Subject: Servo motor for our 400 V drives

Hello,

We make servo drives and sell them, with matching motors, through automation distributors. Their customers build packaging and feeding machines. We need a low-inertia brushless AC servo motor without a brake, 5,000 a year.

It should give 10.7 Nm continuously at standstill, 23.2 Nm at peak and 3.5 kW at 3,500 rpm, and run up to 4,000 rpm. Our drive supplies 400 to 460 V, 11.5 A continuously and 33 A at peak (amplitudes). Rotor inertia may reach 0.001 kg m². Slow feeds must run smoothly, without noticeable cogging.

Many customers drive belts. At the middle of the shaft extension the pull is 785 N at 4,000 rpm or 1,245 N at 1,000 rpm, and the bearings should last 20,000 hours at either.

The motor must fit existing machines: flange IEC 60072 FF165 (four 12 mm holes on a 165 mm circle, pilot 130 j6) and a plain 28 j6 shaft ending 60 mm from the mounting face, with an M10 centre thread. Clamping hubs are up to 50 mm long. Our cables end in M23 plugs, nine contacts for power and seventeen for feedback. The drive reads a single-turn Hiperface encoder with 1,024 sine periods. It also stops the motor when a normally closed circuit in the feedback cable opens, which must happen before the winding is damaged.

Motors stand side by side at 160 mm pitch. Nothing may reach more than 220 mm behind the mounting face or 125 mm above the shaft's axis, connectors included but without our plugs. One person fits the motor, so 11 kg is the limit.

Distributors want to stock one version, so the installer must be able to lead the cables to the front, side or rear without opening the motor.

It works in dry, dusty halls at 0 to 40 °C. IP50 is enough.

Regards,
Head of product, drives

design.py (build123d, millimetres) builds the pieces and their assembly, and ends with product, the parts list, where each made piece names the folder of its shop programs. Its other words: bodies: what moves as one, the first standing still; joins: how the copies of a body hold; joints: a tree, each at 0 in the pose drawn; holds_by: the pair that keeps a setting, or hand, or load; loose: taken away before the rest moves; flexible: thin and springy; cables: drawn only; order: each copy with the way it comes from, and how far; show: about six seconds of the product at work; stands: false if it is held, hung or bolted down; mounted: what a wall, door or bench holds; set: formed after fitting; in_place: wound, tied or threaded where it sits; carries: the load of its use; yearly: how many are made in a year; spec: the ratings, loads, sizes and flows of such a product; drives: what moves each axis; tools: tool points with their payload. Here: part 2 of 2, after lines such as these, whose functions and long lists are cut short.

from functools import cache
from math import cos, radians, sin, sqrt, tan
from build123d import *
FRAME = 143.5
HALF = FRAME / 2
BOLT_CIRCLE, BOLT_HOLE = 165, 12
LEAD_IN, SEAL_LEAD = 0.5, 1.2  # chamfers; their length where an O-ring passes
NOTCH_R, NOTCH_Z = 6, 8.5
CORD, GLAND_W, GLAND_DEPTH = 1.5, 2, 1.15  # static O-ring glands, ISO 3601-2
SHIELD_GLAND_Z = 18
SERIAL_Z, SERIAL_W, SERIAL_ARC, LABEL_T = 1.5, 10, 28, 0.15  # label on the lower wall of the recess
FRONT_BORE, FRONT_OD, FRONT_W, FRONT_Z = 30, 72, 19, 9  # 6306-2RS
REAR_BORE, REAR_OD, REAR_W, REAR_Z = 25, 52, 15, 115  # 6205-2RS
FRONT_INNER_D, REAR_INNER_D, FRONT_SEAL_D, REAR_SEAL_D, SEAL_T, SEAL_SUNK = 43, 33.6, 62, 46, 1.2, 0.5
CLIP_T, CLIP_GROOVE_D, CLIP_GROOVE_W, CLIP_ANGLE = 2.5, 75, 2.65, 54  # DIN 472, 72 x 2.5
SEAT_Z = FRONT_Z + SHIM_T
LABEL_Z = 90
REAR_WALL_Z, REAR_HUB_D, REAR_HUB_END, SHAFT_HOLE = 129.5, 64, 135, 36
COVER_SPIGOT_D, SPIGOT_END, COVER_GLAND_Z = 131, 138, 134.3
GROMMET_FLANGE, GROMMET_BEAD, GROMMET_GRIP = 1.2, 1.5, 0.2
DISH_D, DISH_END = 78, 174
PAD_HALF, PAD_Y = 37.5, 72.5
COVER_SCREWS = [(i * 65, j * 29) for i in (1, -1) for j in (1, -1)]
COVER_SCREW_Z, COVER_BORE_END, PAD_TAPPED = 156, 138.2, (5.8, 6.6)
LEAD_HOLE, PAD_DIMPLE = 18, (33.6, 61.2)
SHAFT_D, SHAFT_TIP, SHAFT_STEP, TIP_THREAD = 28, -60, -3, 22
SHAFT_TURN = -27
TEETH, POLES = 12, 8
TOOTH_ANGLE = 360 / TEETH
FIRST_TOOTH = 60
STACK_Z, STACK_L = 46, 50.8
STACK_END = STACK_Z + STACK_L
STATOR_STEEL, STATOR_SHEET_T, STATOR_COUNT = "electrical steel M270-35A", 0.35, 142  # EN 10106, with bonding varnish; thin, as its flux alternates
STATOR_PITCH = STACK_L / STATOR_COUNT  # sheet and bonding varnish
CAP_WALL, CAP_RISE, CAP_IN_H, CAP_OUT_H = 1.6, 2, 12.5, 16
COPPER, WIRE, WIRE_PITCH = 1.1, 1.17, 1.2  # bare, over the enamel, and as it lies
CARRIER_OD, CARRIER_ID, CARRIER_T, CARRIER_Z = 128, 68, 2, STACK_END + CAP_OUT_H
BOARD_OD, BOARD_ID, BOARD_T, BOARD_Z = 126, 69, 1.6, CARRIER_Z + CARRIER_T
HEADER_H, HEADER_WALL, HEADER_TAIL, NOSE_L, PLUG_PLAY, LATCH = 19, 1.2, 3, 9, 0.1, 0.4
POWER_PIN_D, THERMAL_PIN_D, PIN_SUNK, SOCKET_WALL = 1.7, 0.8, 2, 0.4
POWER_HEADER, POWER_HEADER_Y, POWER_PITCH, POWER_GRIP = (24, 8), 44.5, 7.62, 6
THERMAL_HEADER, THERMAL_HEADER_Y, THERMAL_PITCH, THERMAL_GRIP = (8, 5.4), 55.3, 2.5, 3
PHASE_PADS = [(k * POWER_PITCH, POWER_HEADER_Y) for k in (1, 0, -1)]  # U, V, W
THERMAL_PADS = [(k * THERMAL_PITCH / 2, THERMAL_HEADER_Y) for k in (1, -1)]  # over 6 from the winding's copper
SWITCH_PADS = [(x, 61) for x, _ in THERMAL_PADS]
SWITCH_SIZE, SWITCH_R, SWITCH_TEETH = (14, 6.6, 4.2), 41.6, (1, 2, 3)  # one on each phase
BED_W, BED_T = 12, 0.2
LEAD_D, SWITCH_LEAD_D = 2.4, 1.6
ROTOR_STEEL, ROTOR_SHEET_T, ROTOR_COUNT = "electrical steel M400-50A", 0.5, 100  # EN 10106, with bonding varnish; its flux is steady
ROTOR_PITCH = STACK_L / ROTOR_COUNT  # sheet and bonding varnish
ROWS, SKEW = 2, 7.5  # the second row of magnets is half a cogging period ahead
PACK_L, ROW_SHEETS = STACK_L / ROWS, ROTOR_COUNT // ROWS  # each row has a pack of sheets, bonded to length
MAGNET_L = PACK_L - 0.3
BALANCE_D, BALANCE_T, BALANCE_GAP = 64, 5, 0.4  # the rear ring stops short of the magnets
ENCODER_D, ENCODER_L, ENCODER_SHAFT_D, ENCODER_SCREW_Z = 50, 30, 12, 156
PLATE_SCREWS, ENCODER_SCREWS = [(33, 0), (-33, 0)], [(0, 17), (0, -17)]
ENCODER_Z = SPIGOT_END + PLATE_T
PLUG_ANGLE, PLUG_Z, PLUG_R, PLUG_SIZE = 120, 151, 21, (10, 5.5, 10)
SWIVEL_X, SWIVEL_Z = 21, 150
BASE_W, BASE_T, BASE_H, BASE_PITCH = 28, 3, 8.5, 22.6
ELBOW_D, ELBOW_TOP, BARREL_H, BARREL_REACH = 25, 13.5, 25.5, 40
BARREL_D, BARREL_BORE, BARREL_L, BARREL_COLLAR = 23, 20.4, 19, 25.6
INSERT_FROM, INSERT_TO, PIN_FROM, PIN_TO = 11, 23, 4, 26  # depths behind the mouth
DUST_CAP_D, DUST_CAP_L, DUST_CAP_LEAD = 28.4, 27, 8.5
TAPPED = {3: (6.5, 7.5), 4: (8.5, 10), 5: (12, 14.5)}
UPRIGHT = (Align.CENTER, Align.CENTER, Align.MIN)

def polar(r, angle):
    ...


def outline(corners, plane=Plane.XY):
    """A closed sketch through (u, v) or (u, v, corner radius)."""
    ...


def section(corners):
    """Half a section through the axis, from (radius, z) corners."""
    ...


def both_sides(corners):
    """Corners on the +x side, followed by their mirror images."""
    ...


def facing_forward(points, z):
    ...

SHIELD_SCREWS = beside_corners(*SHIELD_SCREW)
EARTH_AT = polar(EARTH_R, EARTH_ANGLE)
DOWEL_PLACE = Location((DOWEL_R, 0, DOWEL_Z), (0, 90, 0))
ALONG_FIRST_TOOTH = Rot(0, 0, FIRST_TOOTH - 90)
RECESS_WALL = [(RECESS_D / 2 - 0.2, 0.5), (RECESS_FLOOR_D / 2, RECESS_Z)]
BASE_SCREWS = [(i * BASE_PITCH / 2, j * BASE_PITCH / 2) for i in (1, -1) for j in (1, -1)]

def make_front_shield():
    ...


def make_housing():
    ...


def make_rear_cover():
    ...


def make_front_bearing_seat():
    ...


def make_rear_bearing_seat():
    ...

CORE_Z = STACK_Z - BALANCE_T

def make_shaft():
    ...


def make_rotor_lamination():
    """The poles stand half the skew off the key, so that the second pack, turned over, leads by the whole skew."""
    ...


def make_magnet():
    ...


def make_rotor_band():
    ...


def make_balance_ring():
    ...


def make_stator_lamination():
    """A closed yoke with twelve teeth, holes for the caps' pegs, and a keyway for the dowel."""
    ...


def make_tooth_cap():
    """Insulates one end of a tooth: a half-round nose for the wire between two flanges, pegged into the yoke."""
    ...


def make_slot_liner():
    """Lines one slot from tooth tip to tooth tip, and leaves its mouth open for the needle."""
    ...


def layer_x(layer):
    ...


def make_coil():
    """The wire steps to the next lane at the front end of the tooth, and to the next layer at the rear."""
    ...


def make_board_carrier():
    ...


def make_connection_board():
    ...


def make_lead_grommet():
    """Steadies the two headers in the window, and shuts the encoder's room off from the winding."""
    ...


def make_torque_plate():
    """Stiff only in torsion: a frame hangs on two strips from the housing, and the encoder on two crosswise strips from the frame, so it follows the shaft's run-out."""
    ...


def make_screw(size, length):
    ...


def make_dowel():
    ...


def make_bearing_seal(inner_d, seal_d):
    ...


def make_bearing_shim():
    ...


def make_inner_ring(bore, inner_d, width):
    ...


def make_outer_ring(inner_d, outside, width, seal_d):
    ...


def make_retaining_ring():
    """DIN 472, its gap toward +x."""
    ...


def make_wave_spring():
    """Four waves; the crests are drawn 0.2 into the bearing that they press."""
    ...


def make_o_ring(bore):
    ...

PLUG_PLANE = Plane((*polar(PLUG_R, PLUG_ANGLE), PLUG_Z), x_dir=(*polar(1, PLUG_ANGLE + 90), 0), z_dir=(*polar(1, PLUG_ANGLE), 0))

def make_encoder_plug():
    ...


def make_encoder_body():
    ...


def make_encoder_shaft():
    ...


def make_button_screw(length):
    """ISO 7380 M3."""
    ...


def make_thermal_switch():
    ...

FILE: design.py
CROWN_R = layer_x(2) + WIRE / 2  # of the end turns under a switch


def make_switch_bed():
    """Fills the wedges between the flat switch and the round end turns."""
    with BuildPart() as bed:
        with BuildSketch(Plane.XZ):
            Rectangle(BED_W, 3, align=(Align.CENTER, Align.MAX))
            with Locations((0, -BED_T - CROWN_R)):
                Circle(CROWN_R, mode=Mode.SUBTRACT)
        extrude(amount=SWITCH_SIZE[1] / 2 - 0.4, both=True)
    return bed.part


def plug_nose(size, play):
    """The part of a plug that enters its header, from z = 0 down: a key at one corner, a latch bead on one side."""
    width, depth = (s - 2 * HEADER_WALL - play for s in size)
    key = depth / 3
    with BuildPart() as nose:
        extrude(outline([(-width / 2, -depth / 2), (width / 2, -depth / 2), (width / 2, depth / 2 - key), (width / 2 - key, depth / 2), (-width / 2, depth / 2)]), amount=NOSE_L, dir=(0, 0, -1))
        extrude(outline([(-depth / 2, -2.5 - play / 2), (-depth / 2 - LATCH, -3 - play / 2), (-depth / 2, -5 + play / 2)], Plane.YZ), amount=width / 4 - play / 2, both=True)
    return nose.part


def make_header(size, pads, pin_d):
    """The shroud round a row of pins on the board."""
    with BuildPart() as header:
        with BuildSketch():
            RectangleRounded(*size, 0.8)
        extrude(amount=HEADER_H)
        chamfer(header.edges().group_by(Axis.Z)[-1], LEAD_IN)
        with Locations((0, 0, HEADER_H)):
            add(plug_nose(size, 0), mode=Mode.SUBTRACT)
        with BuildSketch():
            with Locations(*[(x, 0) for x, _ in pads]):
                Circle(pin_d / 2)
        extrude(amount=HEADER_H, mode=Mode.SUBTRACT)
    return header.part


def make_header_pin(d):
    with BuildPart() as pin:
        with Locations((0, 0, -HEADER_TAIL)):
            Cylinder(d / 2, HEADER_TAIL + HEADER_H - PIN_SUNK, align=UPRIGHT)
        chamfer(pin.edges().filter_by(GeomType.CIRCLE), d / 4)
    return pin.part


def make_plug_socket(pin_d, grip):
    """Crimped on its lead, it closes round the header's pin."""
    with BuildPart() as socket:
        with Locations((0, 0, 1 - NOSE_L)):
            Cylinder(pin_d / 2 + SOCKET_WALL, NOSE_L - 1 + grip, align=UPRIGHT)
            Cylinder(pin_d / 2, NOSE_L - 1, align=UPRIGHT, mode=Mode.SUBTRACT)
    return socket.part


def make_plug(size, pads, pin_d, grip):
    with BuildPart() as plug:
        add(plug_nose(size, PLUG_PLAY))
        chamfer(plug.edges().group_by(Axis.Z)[0], 0.3)
        with BuildSketch():
            RectangleRounded(*size, 0.8)
        extrude(amount=grip)
        with Locations(*[(x, 0, grip) for x, _ in pads]):
            Hole(pin_d / 2 + SOCKET_WALL)
    return plug.part


LUG_T, LUG_L, LUG_BARREL, WASHER_T = 0.8, 14, 4, 0.5


def make_lock_washer():
    """DIN 6797 A4.3, its teeth pressed flat."""
    with BuildPart() as washer:
        with BuildSketch():
            Circle(4)
            Circle(2.15, mode=Mode.SUBTRACT)
            with PolarLocations(4, 8):
                Rectangle(2, 1, mode=Mode.SUBTRACT)
        extrude(amount=WASHER_T)
    return washer.part


def make_earth_lug():
    with BuildPart() as lug:
        with BuildSketch():
            Circle(4)
            Rectangle(LUG_L - 4, 3, align=(Align.MIN, Align.CENTER))
            Circle(2.15, mode=Mode.SUBTRACT)
        extrude(amount=LUG_T)
        with BuildSketch(Plane.YZ.offset(LUG_L)):
            with Locations((0, LUG_BARREL / 2 + 0.1)):
                Circle(LUG_BARREL / 2)
        extrude(amount=-7)
    return lug.part


def make_label(length, width):
    with BuildPart() as label:
        with BuildSketch():
            RectangleRounded(length, width, 2)
        extrude(amount=LABEL_T)
    return label.part


def make_serial_label():
    (r0, z0), (r1, z1) = RECESS_WALL
    wall = [(r0 + (r1 - r0) * (z - z0) / (z1 - z0), z) for z in (SERIAL_Z, SERIAL_Z + SERIAL_W)]
    with BuildPart() as label:
        revolve(section([*wall, *[(r - LABEL_T, z) for r, z in reversed(wall)]]), Axis.Z, SERIAL_ARC)
    return label.part


BASE_SEAL_BORE, SWIVEL_D = 21, 21


def make_connector_base():
    with BuildPart() as base:
        with BuildSketch():
            RectangleRounded(BASE_W, BASE_W, 2.5)
        extrude(amount=BASE_H)
        revolve(section([(ELBOW_D / 2, BASE_H), (ELBOW_D / 2 + 7, BASE_T), (BASE_W, BASE_T), (BASE_W, BASE_H)]), Axis.Z, mode=Mode.SUBTRACT)
        with Locations(*[(x, y, BASE_H) for x, y in BASE_SCREWS]):
            CounterBoreHole(1.6, 3.2, BASE_H - BASE_T)
        r, seal = SWIVEL_D / 2 + 0.05, BASE_SEAL_BORE / 2
        revolve(section([(0, 0), (LEAD_HOLE / 2, 0), (LEAD_HOLE / 2, BASE_T), (r + 1, BASE_T), (r + 1, BASE_T + 2.05), (r, BASE_T + 2.05), (r, BASE_H), (0, BASE_H)]), Axis.Z, mode=Mode.SUBTRACT)
        revolve(section([(seal - 0.25, 0), (seal + GLAND_W - 0.25, 0), (seal + GLAND_W - 0.25, GLAND_DEPTH), (seal - 0.25, GLAND_DEPTH)]), Axis.Z, mode=Mode.SUBTRACT)
    return base.part


BEND_R = BARREL_REACH - PIN_TO  # of the leads in the elbow


def make_connector_elbow():
    r, neck, nose = ELBOW_D / 2, SWIVEL_D / 2, BARREL_REACH - BARREL_L
    mouth = Plane((0, -nose, BARREL_H), x_dir=(-1, 0, 0), z_dir=(0, 1, 0))
    with BuildPart() as elbow:
        with BuildSketch(mouth):  # a round barrel under a flat spine, ribbed along its shoulders
            Circle(r)
            add(outline(both_sides([polar(r - 0.1, 10), (10.4, 8.6), (4.8, ELBOW_TOP, 1)])))
            with Locations(*both_sides([(6.7, 12.2), (8.7, 10.45), (10.6, 8.6), (11.4, 6.3)])):
                Circle(0.65, mode=Mode.SUBTRACT)
        extrude(amount=nose + r)
        revolve(section([(r + 0.1, 0), (BASE_W, 0), (BASE_W, BARREL_H + 15), (r - 3, BARREL_H + 15), (r + 0.1, BARREL_H + 7, 8)]), Axis.Z, 180, mode=Mode.SUBTRACT)  # rounded back
        revolve(section([(0, BASE_T), (neck + 1, BASE_T), (neck + 1, BASE_T + 2), (neck, BASE_T + 2), (neck, BASE_H + 0.05), (r - 1, BASE_H + 0.05), (r - 1, BASE_H + 2),
                         (r - 0.2, BASE_H + 3.5), (r - 0.2, BARREL_H + 2), (0, BARREL_H + 2)]), Axis.Z)  # column and swivel
        with BuildSketch(mouth):
            Circle(BARREL_BORE / 2)
        extrude(amount=INSERT_TO - BARREL_L, mode=Mode.SUBTRACT)
        with BuildLine(Plane.YZ) as passage:
            FilletPolyline((-nose, BARREL_H), (0, BARREL_H), (0, 0), radius=BEND_R - 2)
        with BuildSketch(mouth):
            Circle(LEAD_HOLE / 2)
        sweep(mode=Mode.SUBTRACT)
    return elbow.part


def make_connector_barrel():
    """M23 quick-lock barrel, z running inward from the mouth."""
    r, bore, collar = BARREL_D / 2, BARREL_BORE / 2, BARREL_COLLAR / 2
    with BuildPart() as barrel:
        revolve(section([(bore, 0, 0.3), (r, 0, 0.4), (r, 12.5), (collar - 0.4, 12.5, 0.5), (collar - 0.4, 16), (collar, 17), (collar, BARREL_L),
                         (bore, BARREL_L), (bore, INSERT_TO), (LEAD_HOLE / 2, INSERT_TO), (LEAD_HOLE / 2, BARREL_L - 2), (bore, BARREL_L - 2)]), Axis.Z)
        with BuildSketch():  # quick-lock flats
            with PolarLocations(r + 0.65, 3, 15):
                Rectangle(2, 8)
        extrude(amount=12.5, mode=Mode.SUBTRACT)
    return barrel.part


# Contacts, seen from behind: 1 to 17 of the feedback connector; A to D and E to L of the power connector
FEEDBACK_PINS = [polar(6.5, 105 + 30 * k) for k in range(12)] + [polar(3.1, 135 + 90 * k) for k in range(4)] + [(0, 0)]
POWER_PINS = [(2.8, 4.8), (-2.8, 4.8), (-5.6, -0.8), (5.6, -0.8)]
SPARE_PINS = [(3.8, -5.2), (1.3, -6.4), (-1.3, -6.4), (-3.8, -5.2), (0, -2)]


def make_insert(power_pins, signal_pins):
    with BuildPart() as insert:
        revolve(section([(0, INSERT_FROM), (BARREL_BORE / 2, INSERT_FROM), (BARREL_BORE / 2, BARREL_L - 2), (LEAD_HOLE / 2, BARREL_L - 2), (LEAD_HOLE / 2, INSERT_TO), (0, INSERT_TO)]), Axis.Z)
        for d, pins in ((2, power_pins), (1, signal_pins)):
            if pins:
                with Locations(*pins):
                    Hole(d / 2)
    return insert.part


def make_contact(d):
    r = d / 2
    with BuildPart() as contact:
        revolve(section([(0, PIN_FROM), (r / 2, PIN_FROM), (r, PIN_FROM + r), (r, INSERT_TO), (r + 0.4, INSERT_TO), (r + 0.4, PIN_TO), (0, PIN_TO)]), Axis.Z)
    return contact.part


def make_dust_cap():
    """Soft vinyl, stretched over the barrel's collar."""
    r, end = DUST_CAP_D / 2, DUST_CAP_L - DUST_CAP_LEAD
    grip = BARREL_COLLAR / 2 - 0.5
    with BuildPart() as cap:
        revolve(section([(0, -DUST_CAP_LEAD), (r - 0.9, 1 - DUST_CAP_LEAD, 4.5), (r - 0.9, 7, 20), (r, 13, 20), (r, end, 0.5), (grip, end), (grip, 13), (r - 2, 7), (r - 2, 2.1 - DUST_CAP_LEAD, 3.4), (0, 1.1 - DUST_CAP_LEAD)]), Axis.Z)
    return cap.part


# ---------------------------------------------------------------- places

MOTOR = Location(Plane((0, 0, HALF), x_dir=(-1, 0, 0), z_dir=(0, 1, 0)))  # the motor lies on its side, shaft toward -y
POWER, FEEDBACK = (Location((x, SWIVEL_Z, HALF + PAD_Y)) for x in (-SWIVEL_X, SWIVEL_X))
MOUTH = Location(Plane((0, -BARREL_REACH, BARREL_H), x_dir=(-1, 0, 0), z_dir=(0, 1, 0)))
TOOTH_PLACES = [MOTOR * Rot(0, 0, FIRST_TOOTH - 90 + k * TOOTH_ANGLE) * Pos(0, 0, STACK_Z) for k in range(TEETH)]
END_FOR_END = Pos(0, 0, STACK_L) * Rot(0, 180, 0)
SWITCH_PLACES = [TOOTH_PLACES[k] * Pos(0, SWITCH_R, STACK_L + CAP_RISE + CROWN_R + BED_T) for k in SWITCH_TEETH]
TERMINALS = MOTOR * ALONG_FIRST_TOOTH
POWER_SOCKET, THERMAL_SOCKET = (TERMINALS * Pos(0, y, BOARD_Z + BOARD_T) for y in (POWER_HEADER_Y, THERMAL_HEADER_Y))
PLUGGED = Pos(0, 0, HEADER_H)
ROTOR = MOTOR * Rot(0, 0, SHAFT_TURN)
PACK_SIDES = [Pos(), Pos(0, 0, ROTOR_SHEET_T) * Rot(0, 180, 0)]
LUG_PLACE = MOTOR * Pos(*EARTH_AT, SPIGOT_END) * Rot(0, 0, -90)


def at(z, x=0, y=0):
    return MOTOR * Pos(x, y, z)


def on_side(turn, z):
    """On the middle flat of one side of the housing."""
    return MOTOR * Rot(0, 0, turn) * Pos(HALF, 0, z) * Rot(0, 90, 0)


# ---------------------------------------------------------------- leads

def via(place, point, direction, body="frame"):
    here = (place * Pos(*point)).position
    return [body, list(here), list((place * Pos(*point) * Pos(*direction)).position - here)]


# Radius, angle and heading of a loop beside the encoder: slack to reach the plugs with the cover lifted off, and to turn a connector
LOOP = [(38, 10, -80), (38, -38, -128), (48, -49, -38), (56, -38, 52), (56, 0, 90), (56, 38, 128)]
PHASE_LEVELS = (3.5, 10, 6.5)


def lead(d, colour, start, side, level, pin, loop=LOOP):
    """A wire that runs from its start round the loop, at its own level, and up through a connector to the crimp end of a contact."""
    place, body = (POWER, "power elbow") if side > 0 else (FEEDBACK, "feedback elbow")
    u, v = pin
    slack = [via(MOTOR, (*polar(r, 90 + side * (angle - 90)), level), (*polar(1, 90 + side * (heading - 90)), 0)) for r, angle, heading in loop]
    return {"d": d, "finish": colour + " plastic", "through": [
        *start, *slack, via(MOTOR, (side * SWIVEL_X + u, PAD_Y - 12, SWIVEL_Z + v), (0, 1, 0)),
        via(place, (-u, v, BARREL_H - BEND_R), (0, 0, 1), body), via(place * MOUTH, (u, v, PIN_TO), (0, 0, -1), body)]}


def phase_lead(phase, colour):
    return lead(LEAD_D, colour, [via(POWER_SOCKET * PLUGGED, (PHASE_PADS[phase][0], 0, POWER_GRIP), (0, 0, 1))], 1, SWIVEL_Z + PHASE_LEVELS[phase], POWER_PINS[phase])


def earth_lead():
    return lead(LEAD_D, "green", [via(LUG_PLACE, (LUG_L, 0, LUG_BARREL / 2), (1, 0, 0))], 1, SWIVEL_Z - 1, POWER_PINS[3], LOOP[1:])


def encoder_lead(k, colour, pin):
    return lead(1, colour, [via(MOTOR * Location(PLUG_PLANE), (2 * (k % 4) - 3, 1 - 2 * (k // 4), PLUG_SIZE[2]), (0, 0, 1))], -1, PLUG_Z + 5 - 1.3 * k, FEEDBACK_PINS[pin - 1])


def thermal_lead(k):
    level = SWIVEL_Z - 5.6 - 1.2 * k
    return lead(1, "white", [via(THERMAL_SOCKET * PLUGGED, (THERMAL_PADS[k][0], 0, THERMAL_GRIP), (0, 0, 1)), via(MOTOR, (10, 52, level), (-1, -0.1, 0)), via(MOTOR, (-8, 44, level), (-1, -0.5, 0))],
                -1, level, FEEDBACK_PINS[12 + k])


def switch_end(k, side, way):
    return via(SWITCH_PLACES[k], (side * SWITCH_SIZE[0] / 2, 0, SWITCH_SIZE[2] / 2), (way, 0, 0))


def switch_wire(through):
    return {"d": SWITCH_LEAD_D, "finish": "white plastic", "through": through}


def switch_lead(k, side, pad, level):
    """From an end switch out between two tooth caps, back round the outside of their flanges, and up into its pad on the board."""
    gap = FIRST_TOOTH + (SWITCH_TEETH[k] - side / 2) * TOOTH_ANGLE
    crown = STACK_END + CAP_RISE + CROWN_R + BED_T + SWITCH_SIZE[2] / 2
    return switch_wire([switch_end(k, side, side), *[via(MOTOR, (*polar(r, gap), crown), (*polar(1, gap), 0)) for r in (48, 57)],
                        *[via(MOTOR, (*polar(62, angle), level), (*polar(1, angle - 90), 0)) for angle in range(int(gap) - 7, FIRST_TOOTH + 5, -15)],
                        via(TERMINALS, (*SWITCH_PADS[pad], BOARD_Z), (0, 0, 1))])


# ---------------------------------------------------------------- copies and steps of assembly

FRONT, REAR, ABOVE = [0, -1, 0], [0, 1, 0], [0, 0, 1]


def copies(name, count, first=1):
    return [f"{name}-{k}" for k in range(first, first + count)]


def put(names, way, travel):
    return {"put": [names] if isinstance(names, str) else names, "from": way, "travel": travel}


def across(angle):
    """A direction across the shaft."""
    return [-cos(radians(angle)), 0, sin(radians(angle))]


STATOR_SHEETS = copies("Stator lamination", STATOR_COUNT)
FRONT_CAPS, REAR_CAPS = (copies("Tooth cap", 2 * TEETH)[end::2] for end in (0, 1))
LINERS, COILS = copies("Slot liner", TEETH), copies("Coil", TEETH)


def tooth_joins(k):
    """The impregnation bonds caps, liners, carrier and coil."""
    bonded = [(FRONT_CAPS[k], STATOR_SHEETS[0]), (REAR_CAPS[k], STATOR_SHEETS[-1]), (REAR_CAPS[k], "Board carrier-1"), (COILS[k], LINERS[k]), (COILS[k], LINERS[(k + 1) % TEETH])]
    return [*[[a, b, "glue"] for a, b in bonded], [COILS[k], "Connection board-1", "solder"]]


def pack_sheets(row):
    return copies("Rotor lamination", ROW_SHEETS, row * ROW_SHEETS + 1)


def pack_steps(row):
    first, *rest = pack_sheets(row)
    return {"group": f"rotor pack {row + 1}", "steps": [{"put": [first]}, *[put(sheet, REAR, 2) for sheet in rest]]}


def magnet_angle(k):
    return SHAFT_TURN + k % POLES * 360 / POLES + (k // POLES - 0.5) * SKEW


MAGNETS = copies("Magnet", ROWS * POLES)
FRONT_BEARING = ["Front bearing inner ring-1", "Front bearing outer ring-1", *copies("Front bearing seal", 2)]
REAR_BEARING = ["Rear bearing inner ring-1", "Rear bearing outer ring-1", *copies("Rear bearing seal", 2)]
SWITCHES, BEDS = (copies(name, len(SWITCH_TEETH)) for name in ("Thermal switch", "Switch bed"))
POWER_HEAD = ["Power connector elbow-1", "Power connector barrel-1", "Power connector insert-1", *copies("Power contact", 4), *copies("Spare contact", 5)]
FEEDBACK_HEAD = ["Feedback connector elbow-1", "Feedback connector barrel-1", "Feedback connector insert-1", *copies("Feedback contact", 17)]
POWER_UNIT = "M23 rotatable right-angle power receptacle, 9 contacts, 630 V 30 A"
FEEDBACK_UNIT = "M23 rotatable right-angle signal receptacle, 17 contacts, 125 V 3.6 A"
POWER_HEADER_UNIT, POWER_PLUG_UNIT = (f"keyed {kind}, 3 poles, pitch {POWER_PITCH}, 630 V 20 A, 150 C" for kind in ("board header", "latching crimp plug"))
THERMAL_HEADER_UNIT, THERMAL_PLUG_UNIT = (f"keyed {kind}, 2 poles, pitch {THERMAL_PITCH}, 250 V 3 A, 150 C" for kind in ("board header", "latching crimp plug"))
POLES_OF = {"Power": len(PHASE_PADS), "Thermal": len(THERMAL_PADS)}
ENCODER_UNIT = "single-turn Hiperface encoder, 1024 sine periods, 7 to 12 V 80 mA"
MOTOR_GRADE = "clearance C3, FKM seals, polyurea grease for 160 C"
FRONT_UNIT = f"sealed ball bearing 6306-2RS, 30 x 72 x 19, {MOTOR_GRADE}"
REAR_UNIT = f"sealed ball bearing 6205-2RS, 25 x 52 x 15, {MOTOR_GRADE}"
BLACK = "#2b2b2f paint"


if __name__ == "__main__":
    stator_sheet, rotor_sheet, tooth_cap, liner, coil = make_stator_lamination(), make_rotor_lamination(), make_tooth_cap(), make_slot_liner(), make_coil()
    magnet, balance_ring, switch, bed = make_magnet(), make_balance_ring(), make_thermal_switch(), make_switch_bed()
    front_seal, rear_seal = make_bearing_seal(FRONT_INNER_D, FRONT_SEAL_D), make_bearing_seal(REAR_INNER_D, REAR_SEAL_D)
    base, elbow, barrel, base_seal = make_connector_base(), make_connector_elbow(), make_connector_barrel(), make_o_ring(BASE_SEAL_BORE)
    power_contact, signal_contact = make_contact(2), make_contact(1)
    shield_screw, cover_screw, base_screw, plate_screw = make_screw(5, 16), make_screw(4, 30), make_screw(3, 8), make_button_screw(6)
    assembly = Compound(children=[
        MOTOR * make_housing(),  # Housing-1
        at(REAR_Z) * make_rear_bearing_seat(),  # Rear bearing seat-1
        MOTOR * make_front_shield(),  # Front shield-1
        at(SEAT_Z) * make_front_bearing_seat(),  # Front bearing seat-1
        at(SHIELD_GLAND_Z + GLAND_W / 2) * make_o_ring(130),  # Shield O-ring-1
        *[MOTOR * place * shield_screw for place in facing_forward(SHIELD_SCREWS, NOTCH_Z)],  # Shield screw
        MOTOR * make_rear_cover(),  # Rear cover-1
        at(COVER_GLAND_Z + GLAND_W / 2) * make_o_ring(128),  # Cover O-ring-1
        *[at(COVER_SCREW_Z, x, y) * cover_screw for x, y in COVER_SCREWS],  # Cover screw
        *[at(STACK_Z + (k + 1) * STATOR_PITCH - STATOR_SHEET_T) * stator_sheet for k in range(STATOR_COUNT)],  # Stator lamination
        *[tooth * liner for tooth in TOOTH_PLACES],  # Slot liner
        *[tooth * end * Pos(0, 0, STACK_L) * tooth_cap for tooth in TOOTH_PLACES for end in (END_FOR_END, Pos())],  # Tooth cap
        *[tooth * Pos(0, 0, -CAP_RISE) * coil for tooth in TOOTH_PLACES],  # Coil
        MOTOR * DOWEL_PLACE * make_dowel(),  # Stator dowel-1
        at(CARRIER_Z) * make_board_carrier(),  # Board carrier-1
        at(BOARD_Z) * make_connection_board(),  # Connection board-1
        POWER_SOCKET * make_header(POWER_HEADER, PHASE_PADS, POWER_PIN_D),  # Power header-1
        *[POWER_SOCKET * Pos(x, 0) * make_header_pin(POWER_PIN_D) for x, _ in PHASE_PADS],  # Power header pin
        POWER_SOCKET * PLUGGED * make_plug(POWER_HEADER, PHASE_PADS, POWER_PIN_D, POWER_GRIP),  # Power plug-1
        *[POWER_SOCKET * PLUGGED * Pos(x, 0) * make_plug_socket(POWER_PIN_D, POWER_GRIP) for x, _ in PHASE_PADS],  # Power plug contact
        THERMAL_SOCKET * make_header(THERMAL_HEADER, THERMAL_PADS, THERMAL_PIN_D),  # Thermal header-1
        *[THERMAL_SOCKET * Pos(x, 0) * make_header_pin(THERMAL_PIN_D) for x, _ in THERMAL_PADS],  # Thermal header pin
        THERMAL_SOCKET * PLUGGED * make_plug(THERMAL_HEADER, THERMAL_PADS, THERMAL_PIN_D, THERMAL_GRIP),  # Thermal plug-1
        *[THERMAL_SOCKET * PLUGGED * Pos(x, 0) * make_plug_socket(THERMAL_PIN_D, THERMAL_GRIP) for x, _ in THERMAL_PADS],  # Thermal plug contact
        *[place * switch for place in SWITCH_PLACES],  # Thermal switch
        *[place * bed for place in SWITCH_PLACES],  # Switch bed
        TERMINALS * Pos(0, 0, REAR_WALL_Z - GROMMET_FLANGE) * make_lead_grommet(),  # Lead grommet-1
        ROTOR * make_shaft(),  # Shaft-1
        *[ROTOR * Pos(0, 0, STACK_Z + k * ROTOR_PITCH) * PACK_SIDES[k // ROW_SHEETS] * rotor_sheet for k in range(ROTOR_COUNT)],  # Rotor lamination
        *[at(z) * balance_ring for z in (CORE_Z, STACK_END + BALANCE_GAP)],  # Balance ring

        *[at(STACK_Z + (k // POLES + 0.5) * PACK_L - MAGNET_L / 2) * Rot(0, 0, magnet_angle(k)) * magnet for k in range(ROWS * POLES)],  # Magnet
        at(STACK_Z) * make_rotor_band(),  # Rotor band-1
        at(FRONT_Z) * make_inner_ring(FRONT_BORE, FRONT_INNER_D, FRONT_W),  # Front bearing inner ring-1
        at(FRONT_Z) * make_outer_ring(FRONT_INNER_D, FRONT_OD, FRONT_W, FRONT_SEAL_D),  # Front bearing outer ring-1
        *[at(FRONT_Z + z) * front_seal for z in (SEAL_SUNK, FRONT_W - SEAL_SUNK - SEAL_T)],  # Front bearing seal
        at(FRONT_Z + FRONT_W) * make_bearing_shim(),  # Bearing shim-1
        at(FRONT_Z - CLIP_T) * Rot(0, 0, CLIP_ANGLE) * make_retaining_ring(),  # Retaining ring-1
        at(REAR_Z) * make_inner_ring(REAR_BORE, REAR_INNER_D, REAR_W),  # Rear bearing inner ring-1
        at(REAR_Z) * make_outer_ring(REAR_INNER_D, REAR_OD, REAR_W, REAR_SEAL_D),  # Rear bearing outer ring-1
        *[at(REAR_Z + z) * rear_seal for z in (SEAL_SUNK, REAR_W - SEAL_SUNK - SEAL_T)],  # Rear bearing seal
        at(REAR_Z + REAR_W) * make_wave_spring(),  # Wave spring-1
        MOTOR * make_encoder_body(),  # Encoder body-1
        MOTOR * make_encoder_shaft(),  # Encoder shaft-1
        at(ENCODER_SCREW_Z) * make_screw(4, 40),  # Encoder screw-1
        MOTOR * Location(PLUG_PLANE) * make_encoder_plug(),  # Encoder plug-1
        at(SPIGOT_END) * make_torque_plate(),  # Torque plate-1
        *[MOTOR * place * plate_screw for place in facing_forward(ENCODER_SCREWS, SPIGOT_END)],  # Plate screw
        *[at(ENCODER_Z, x, y) * plate_screw for x, y in PLATE_SCREWS],  # Plate screw
        LUG_PLACE * make_earth_lug(),  # Earth lug-1
        at(SPIGOT_END + LUG_T, *EARTH_AT) * make_lock_washer(),  # Lock washer-1
        at(SPIGOT_END + LUG_T + WASHER_T, *EARTH_AT) * make_screw(4, 8),  # Earth screw-1
        *[place * Pos(0, 0, GLAND_DEPTH / 2) * base_seal for place in (POWER, FEEDBACK)],  # Connector O-ring
        POWER * base,  # Power connector base-1
        POWER * elbow,  # Power connector elbow-1
        POWER * MOUTH * barrel,  # Power connector barrel-1
        POWER * MOUTH * make_insert(POWER_PINS, SPARE_PINS),  # Power connector insert-1
        *[POWER * MOUTH * Pos(*pin) * power_contact for pin in POWER_PINS],  # Power contact
        *[POWER * MOUTH * Pos(*pin) * signal_contact for pin in SPARE_PINS],  # Spare contact
        FEEDBACK * base,  # Feedback connector base-1
        FEEDBACK * elbow,  # Feedback connector elbow-1
        FEEDBACK * MOUTH * barrel,  # Feedback connector barrel-1
        FEEDBACK * MOUTH * make_insert([], FEEDBACK_PINS),  # Feedback connector insert-1
        *[FEEDBACK * MOUTH * Pos(*pin) * signal_contact for pin in FEEDBACK_PINS],  # Feedback contact
        *[place * Pos(x, y, BASE_T) * base_screw for place in (POWER, FEEDBACK) for x, y in BASE_SCREWS],  # Connector screw
        POWER * MOUTH * make_dust_cap(),  # Dust cap-1
        on_side(180, LABEL_Z) * make_label(36, 21),  # Warning label-1
        on_side(0, LABEL_Z - 15) * make_label(70, 30),  # Rating label-1
        MOTOR * Rot(0, 0, -90 - SERIAL_ARC / 2) * make_serial_label(),  # Serial label-1
    ])

product = {
    "name": "AC servo motor, 165 mm frame",
    "yearly": 5000,
    "pieces": {
        "Housing": {"folder": "housing", "material": "aluminium A380", "finish": BLACK},
        "Front shield": {"folder": "front_shield", "material": "aluminium A380", "finish": "aluminium", "inside": BLACK},
        "Rear cover": {"folder": "rear_cover", "material": "aluminium A380", "finish": BLACK},
        "Front bearing seat": {"folder": "front_bearing_seat", "material": "steel C45", "finish": "steel"},
        "Rear bearing seat": {"folder": "rear_bearing_seat", "material": "steel C45", "finish": "steel"},
        "Shaft": {"folder": "shaft", "material": "steel C45", "finish": "steel"},
        "Rotor lamination": {"folder": "rotor_lamination", "material": ROTOR_STEEL, "finish": "steel"},
        "Balance ring": {"folder": "balance_ring", "material": "aluminium 6061-T6", "finish": "aluminium"},
        "Stator lamination": {"folder": "stator_lamination", "material": STATOR_STEEL, "finish": "steel"},
        "Tooth cap": {"folder": "tooth_cap", "material": "PPS-GF40", "finish": "#d8c8a0 plastic"},
        "Board carrier": {"folder": "board_carrier", "material": "PPS-GF40", "finish": "#d8c8a0 plastic", "set": True},
        "Slot liner": {"folder": "slot_liner", "material": "PPSU", "finish": "#f0ead8 plastic", "flexible": True},  # springy film 0.25 thick, for 180 C: class H like the wire
        "Coil": {"folder": "coil", "material": "copper", "finish": "copper", "flexible": True},  # soft enamelled wire as it is wound, rigid once varnished
        "Connection board": {"folder": "connection_board", "material": "FR4", "finish": "green plastic"},  # high-Tg laminate, as it lies on the winding
        "Lead grommet": {"folder": "lead_grommet", "material": "silicone", "finish": "#b0483a rubber"},
        "Torque plate": {"folder": "torque_plate", "material": "stainless spring steel 301", "finish": "stainless steel"},
        "Magnet": {"bought": "NdFeB arc magnet N45UH, 39 degrees, 4.5 x 25.1", "finish": "nickel", "grams": 18},
        "Rotor band": {"bought": "epoxy glass banding tape, 3 layers of 0.1", "material": "glass fibre", "finish": "#c9b458 plastic", "grams": 6},
        "Front bearing inner ring": {"bought": FRONT_UNIT, "material": "steel", "finish": "steel", "grams": 95},
        "Front bearing outer ring": {"bought": FRONT_UNIT, "material": "steel", "finish": "steel", "grams": 245},
        "Front bearing seal": {"bought": FRONT_UNIT, "finish": "#3a3a40 rubber", "grams": 5},
        "Rear bearing inner ring": {"bought": REAR_UNIT, "material": "steel", "finish": "steel", "grams": 40},
        "Rear bearing outer ring": {"bought": REAR_UNIT, "material": "steel", "finish": "steel", "grams": 90},
        "Rear bearing seal": {"bought": REAR_UNIT, "finish": "#3a3a40 rubber", "grams": 2},
        "Bearing shim": {"bought": "shim ring DIN 988 56 x 72, chosen from 0.1 to 0.5", "material": "steel", "finish": "steel", "grams": 2},
        "Retaining ring": {"bought": "internal circlip DIN 472 72 x 2.5", "material": "spring steel", "finish": "steel", "flexible": True, "grams": 18},
        "Wave spring": {"bought": "bearing preload wave spring 43 x 51 x 0.5, free height 3.2, 150 N at 2", "material": "spring steel", "finish": "blackened steel", "flexible": True, "grams": 2},
        "Encoder body": {"bought": ENCODER_UNIT, "finish": "aluminium", "grams": 165,
                         "threads": [{"male": False, "d": 3, "pitch": 0.5, "from": [x, y, ENCODER_Z], "to": [x, y, ENCODER_Z + TAPPED[3][0]]} for x, y in ENCODER_SCREWS]},
        "Encoder shaft": {"bought": ENCODER_UNIT, "finish": "stainless steel", "grams": 35},
        "Encoder plug": {"bought": "keyed crimp plug 2 x 4, pitch 2", "material": "PA6", "finish": "blue plastic", "grams": 1},
        "Thermal switch": {"bought": "bimetal thermostat, normally closed, 150 C, 2.5 A, body and leads double-sleeved: reinforced insulation for 600 V, 6 kV impulse", "finish": "white plastic", "grams": 2},
        "Switch bed": {"bought": "heat-conducting epoxy, 180 C", "material": "epoxy", "finish": "grey plastic", "grams": 0.1},
        "Power header": {"bought": POWER_HEADER_UNIT, "material": "PPS-GF40", "finish": "black plastic", "grams": 4},
        "Power header pin": {"bought": POWER_HEADER_UNIT, "material": "brass", "finish": "tin", "grams": 0.4},
        "Power plug": {"bought": POWER_PLUG_UNIT, "material": "PPS-GF40", "finish": "black plastic", "grams": 3},
        "Power plug contact": {"bought": POWER_PLUG_UNIT, "material": "brass", "finish": "tin", "grams": 0.4},
        "Thermal header": {"bought": THERMAL_HEADER_UNIT, "material": "PPS-GF40", "finish": "white plastic", "grams": 1},
        "Thermal header pin": {"bought": THERMAL_HEADER_UNIT, "material": "brass", "finish": "tin", "grams": 0.1},
        "Thermal plug": {"bought": THERMAL_PLUG_UNIT, "material": "PPS-GF40", "finish": "white plastic", "grams": 0.4},
        "Thermal plug contact": {"bought": THERMAL_PLUG_UNIT, "material": "brass", "finish": "tin", "grams": 0.1},
        "Earth lug": {"bought": "ring terminal M4, 1.5 mm2", "material": "copper", "finish": "tin", "grams": 1},
        "Power connector base": {"bought": POWER_UNIT, "material": "zinc", "finish": BLACK, "grams": 18},
        "Power connector elbow": {"bought": POWER_UNIT, "material": "zinc", "finish": BLACK, "grams": 65},
        "Power connector barrel": {"bought": POWER_UNIT, "material": "brass", "finish": "nickel", "grams": 21},
        "Power connector insert": {"bought": POWER_UNIT, "material": "PA6", "finish": "#a8321e plastic", "grams": 4},
        "Power contact": {"bought": POWER_UNIT, "material": "brass", "finish": "gold", "grams": 0.6},
        "Spare contact": {"bought": POWER_UNIT, "material": "brass", "finish": "gold", "grams": 0.2},
        "Feedback connector base": {"bought": FEEDBACK_UNIT, "material": "zinc", "finish": BLACK, "grams": 18},
        "Feedback connector elbow": {"bought": FEEDBACK_UNIT, "material": "zinc", "finish": BLACK, "grams": 65},
        "Feedback connector barrel": {"bought": FEEDBACK_UNIT, "material": "brass", "finish": "nickel", "grams": 21},
        "Feedback connector insert": {"bought": FEEDBACK_UNIT, "material": "PA6", "finish": "#77705f plastic", "grams": 4},
        "Feedback contact": {"bought": FEEDBACK_UNIT, "material": "brass", "finish": "gold", "grams": 0.2},
        "Dust cap": {"bought": "soft vinyl dust cap for M23", "material": "TPE", "finish": "#e0202a plastic", "grams": 3},
        "Warning label": {"bought": "self-adhesive polyester label 36 x 21", "material": "PET", "finish": "white plastic", "grams": 0.2},
        "Rating label": {"bought": "self-adhesive polyester label 70 x 30", "material": "PET", "finish": "white plastic", "grams": 0.4},
        "Serial label": {"bought": "self-adhesive polyester label 28 x 10", "material": "PET", "finish": "grey plastic", "grams": 0.1},
        "Shield O-ring": {"bought": "ORING 130x1.5", "material": "rubber FKM"},
        "Cover O-ring": {"bought": "ORING 128x1.5", "material": "rubber FKM"},
        "Connector O-ring": {"bought": "ORING 21x1.5", "material": "rubber FKM"},
        "Stator dowel": {"bought": "ISO2338 4x8"},
        "Lock washer": {"bought": "toothed lock washer DIN 6797 A4.3", "material": "spring steel", "finish": "zinc steel", "grams": 0.1},
        # All screws but the earth screw are bought with a locking patch, DIN 267-27, which their names leave out
        "Shield screw": {"bought": "ISO4762 M5x16", "finish": "blackened steel"},
        "Cover screw": {"bought": "ISO4762 M4x30", "finish": "blackened steel"},
        "Connector screw": {"bought": "ISO4762 M3x8", "finish": "blackened steel"},
        "Encoder screw": {"bought": "ISO4762 M4x40"},
        "Earth screw": {"bought": "ISO4762 M4x8"},
        "Plate screw": {"bought": "ISO7380 M3x6"},
    },
    "bodies": {
        "frame": ["Housing-1"],
        "rotor": ["Shaft-1", *copies("Rotor lamination", ROTOR_COUNT), *copies("Balance ring", 2), *MAGNETS, "Rotor band-1",
                  FRONT_BEARING[0], REAR_BEARING[0], "Encoder shaft-1", "Encoder screw-1"],
        "power elbow": POWER_HEAD,
        "feedback elbow": FEEDBACK_HEAD,
        "dust cap": ["Dust cap-1"],
    },
    "joins": [
        ["Housing-1", "Rear bearing seat-1", "overmould"], ["Front shield-1", "Front bearing seat-1", "overmould"],
        *[[a, b, "glue"] for a, b in zip(STATOR_SHEETS, STATOR_SHEETS[1:])],  # by their varnish
        *[[sheet, "Housing-1", "press"] for sheet in STATOR_SHEETS],
        *[join for k in range(TEETH) for join in tooth_joins(k)],
        *[[bed, other, "glue"] for bed, switch, k in zip(BEDS, SWITCHES, SWITCH_TEETH) for other in (switch, f"Coil-{k + 1}")],
        ["Board carrier-1", "Connection board-1", "stake"],
        *[[pin, "Connection board-1", "solder"] for name, poles in POLES_OF.items() for pin in copies(f"{name} header pin", poles)],
        *[[f"{name} plug-1", f"{name} header-1", "snap"] for name in POLES_OF],
        *[[a, b, "glue"] for row in range(ROWS) for a, b in zip(pack_sheets(row), pack_sheets(row)[1:])],  # by their varnish
        *[[piece, "Shaft-1", "press"] for piece in (*copies("Rotor lamination", ROTOR_COUNT), *copies("Balance ring", 2), FRONT_BEARING[0], REAR_BEARING[0])],
        *[[magnet, other, "glue"] for k, magnet in enumerate(MAGNETS) for other in (f"Rotor lamination-{k // POLES * ROW_SHEETS + ROW_SHEETS // 2}", "Rotor band-1")],
        ["Stator dowel-1", "Housing-1", "press"],  # and sealed with retaining compound
        ["Encoder plug-1", "Encoder body-1", "press"],  # the plug latches in the encoder's socket
        ["Lead grommet-1", "Housing-1", "snap"],
        ["Warning label-1", "Housing-1", "glue"], ["Rating label-1", "Housing-1", "glue"], ["Serial label-1", "Front shield-1", "glue"],
    ],
    "joints": [
        {"name": "shaft", "type": "hinge", "on": "frame", "moves": "rotor", "at": [0, FRONT_Z + FRONT_W / 2, HALF], "axis": REAR},
        # Each elbow turns outward through 180 degrees and on, either way, until it meets its neighbour.
        {"name": "power swivel", "type": "hinge", "on": "frame", "moves": "power elbow", "at": list(POWER.position), "axis": [0, 0, -1], "range": [-26, 230],
         "holds_by": ["Power connector base-1", "Power connector elbow-1"]},
        {"name": "feedback swivel", "type": "hinge", "on": "frame", "moves": "feedback elbow", "at": list(FEEDBACK.position), "axis": ABOVE, "range": [-26, 230],
         "holds_by": ["Feedback connector base-1", "Feedback connector elbow-1"]},
        {"name": "cap", "type": "slide", "on": "power elbow", "moves": "dust cap", "at": list((POWER * MOUTH).position), "axis": FRONT, "range": [0, 30], "loose": True},  # sticks by its stretch, and is pulled off before use
    ],
    # 4 x 55 turns a phase link 0.156 Wb with the magnets at 100 C: 10.7 Nm at 11.5 A, 26 Nm at 33 A, and 375 V between lines at 4000 rpm.
    "drives": [{"joint": "shaft", "by": ["Coil-1", "Magnet-1"], "rated": 10.7, "peak": 23.2, "speed": 24000, "brake": False}],  # all coils and magnets drive
    "tools": [{"on": "Shaft-1", "at": [0, SHAFT_TIP / 2, HALF], "payload_kg": 80}],  # rated radial load at 4000 rpm
    # Power, from the drive in its cabinet: three phases of 400 to 460 V, 11.5 A continuous and 33 A peak.
    #   Power contacts A, B, C -> 1.5 mm2 leads -> power plug and header U, V, W -> four coils in series each -> star on the board.
    #   Contact D -> 1.5 mm2 earth lead -> ring lug on the housing. Brake contacts F, G and E, H, L stay free.
    # Encoder supply, from the drive: 9 V, 80 mA on feedback contacts 11, 12 -> encoder plug.
    #   Sine 1, 2, cosine 3, 4 and RS-485 data 5, 6 -> encoder plug; read by the drive's feedback input.
    # Drive's trip input: feedback contacts 13, 14 -> thermal plug and header -> three switches in series, on V, W and U.
    # The fuses and the stop circuit are the drive's.
    "cables": [
        *[phase_lead(k, colour) for k, colour in enumerate(("brown", "black", "blue"))],
        earth_lead(),
        *[encoder_lead(k, colour, pin) for k, (colour, pin) in enumerate((("blue", 12), ("white", 1), ("brown", 2), ("pink", 3), ("red", 11), ("purple", 6), ("grey", 5), ("black", 4)))],
        thermal_lead(0), thermal_lead(1),
        switch_lead(0, 1, 1, CARRIER_Z - 3), switch_lead(2, -1, 0, CARRIER_Z - 5.5),
        *[switch_wire([switch_end(k, -1, -1), switch_end(k + 1, 1, -1)]) for k in range(2)],
    ],
    "order": [
        # Housing and front shield are cast round their seats, not pushed onto them
        {"put": ["Rear bearing seat-1"]}, put("Housing-1", REAR, 125), put("Lead grommet-1", FRONT, 130), put("Stator dowel-1", across(0), 12),
        {"group": "board", "steps": [{"put": ["Board carrier-1"]}, put("Connection board-1", REAR, 10),
                                     *[put([f"{name} header-1", *copies(f"{name} header pin", poles)], REAR, 10) for name, poles in POLES_OF.items()]]},
        {"group": "stator", "steps": [
            {"put": STATOR_SHEETS[:1]}, *[put(sheet, REAR, 2) for sheet in STATOR_SHEETS[1:]],
            put(LINERS, REAR, 60), put(FRONT_CAPS, FRONT, 8), put(REAR_CAPS, REAR, 8), *[{"put": [coil], "in_place": "wound"} for coil in COILS],
            *[{"put": [bed], "in_place": "poured"} for bed in BEDS], put(SWITCHES, REAR, 15), put("@board", REAR, 15)]},
        # The soldered stator is impregnated with class H resin, then lowered into the hot housing.
        put("@stator", FRONT, 130), put("Wave spring-1", FRONT, 130),
        {"group": "front shield", "steps": [{"put": ["Front bearing seat-1"]}, put("Front shield-1", REAR, 40), put("Shield O-ring-1", REAR, 20)]},
        *[pack_steps(row) for row in range(ROWS)],
        {"group": "rotor", "steps": [
            {"put": ["Shaft-1"]}, put("Balance ring-1", REAR, 100), *[put(f"@rotor pack {row + 1}", REAR, 95) for row in range(ROWS)],
            *[put(magnet, across(magnet_angle(k)), 15) for k, magnet in enumerate(MAGNETS)], put("Balance ring-2", REAR, 45),
            {"put": ["Rotor band-1"], "in_place": "wound"}, put(REAR_BEARING, REAR, 25),
            put("@front shield", FRONT, 100), put("Bearing shim-1", FRONT, 95), put(FRONT_BEARING, FRONT, 95), put("Retaining ring-1", FRONT, 75)]},
        put("@rotor", FRONT, 130),
        put(copies("Shield screw", 8), FRONT, 30),
        {"group": "encoder", "steps": [{"put": ["Encoder body-1", "Encoder shaft-1"]}, put("Torque plate-1", FRONT, 20), put(copies("Plate screw", 2), FRONT, 25)]},
        put("@encoder", REAR, 25), put("Encoder screw-1", REAR, 60), put(copies("Plate screw", 2, 3), REAR, 40),
        # The receptacles go onto the cover ready wired; their plugs and the earth lug drop through its lead holes.
        {"group": "cover", "steps": [
            {"put": ["Rear cover-1"]}, put(copies("Connector O-ring", 2), ABOVE, 10),
            put(["Power connector base-1", *POWER_HEAD], ABOVE, 20), put(["Feedback connector base-1", *FEEDBACK_HEAD], ABOVE, 45),
            *[{"put": copies("Connector screw", 2, 2 * k + 1), "path": [[0, 0, 9], [5 * (-1) ** k, 0, 0], [0, 0, 40]]} for k in range(4)]]},  # the screws go in straight while the elbow is swung aside
        # With the cover held beside the motor, the lug is screwed down and the three plugs are pushed home.
        put("Cover O-ring-1", REAR, 40), put("Earth lug-1", REAR, 35), put("Lock washer-1", REAR, 35), put("Earth screw-1", REAR, 40),
        *[put([f"{name} plug-1", *copies(f"{name} plug contact", poles)], REAR, 20) for name, poles in POLES_OF.items()], put("Encoder plug-1", across(PLUG_ANGLE), 15),
        put("@cover", REAR, 45), put(copies("Cover screw", 4), REAR, 50),
        put("Warning label-1", across(180), 5), put("Rating label-1", across(0), 5), put("Serial label-1", FRONT, 20), put("Dust cap-1", FRONT, 30),
    ],
    "show": [
        {"move": {"cap": 30}, "seconds": 0.5},
        {"move": {"power swivel": 180, "feedback swivel": 180}, "seconds": 1},
        {"move": {"shaft": 135}, "seconds": 0.6}, {"move": {"shaft": -90}, "seconds": 0.7},
        {"move": {"shaft": 720}, "seconds": 2.2, "steady": True},
        {"move": {"power swivel": 0, "feedback swivel": 0}, "seconds": 0.8},
        {"move": {"cap": 0}, "seconds": 0.4},
    ],
    "stands": False,
    "mounted": ["Front shield-1"],
    "carries": [{"on": ["Shaft-1"], "newtons": 1245}],  # belt pull at 1000 rpm
    "spec": {"size": [FRAME, DISH_END - SHAFT_TIP, 185], "grams": 9800, "volts": 400, "watts": 3500, "ip": 50,
             "mates": [["Front shield-1", f"PCD {BOLT_CIRCLE}"], ["Shaft-1", "M10"]],
             "loads": [{"joint": "shaft", "newton_metres": 23.2}]},
}
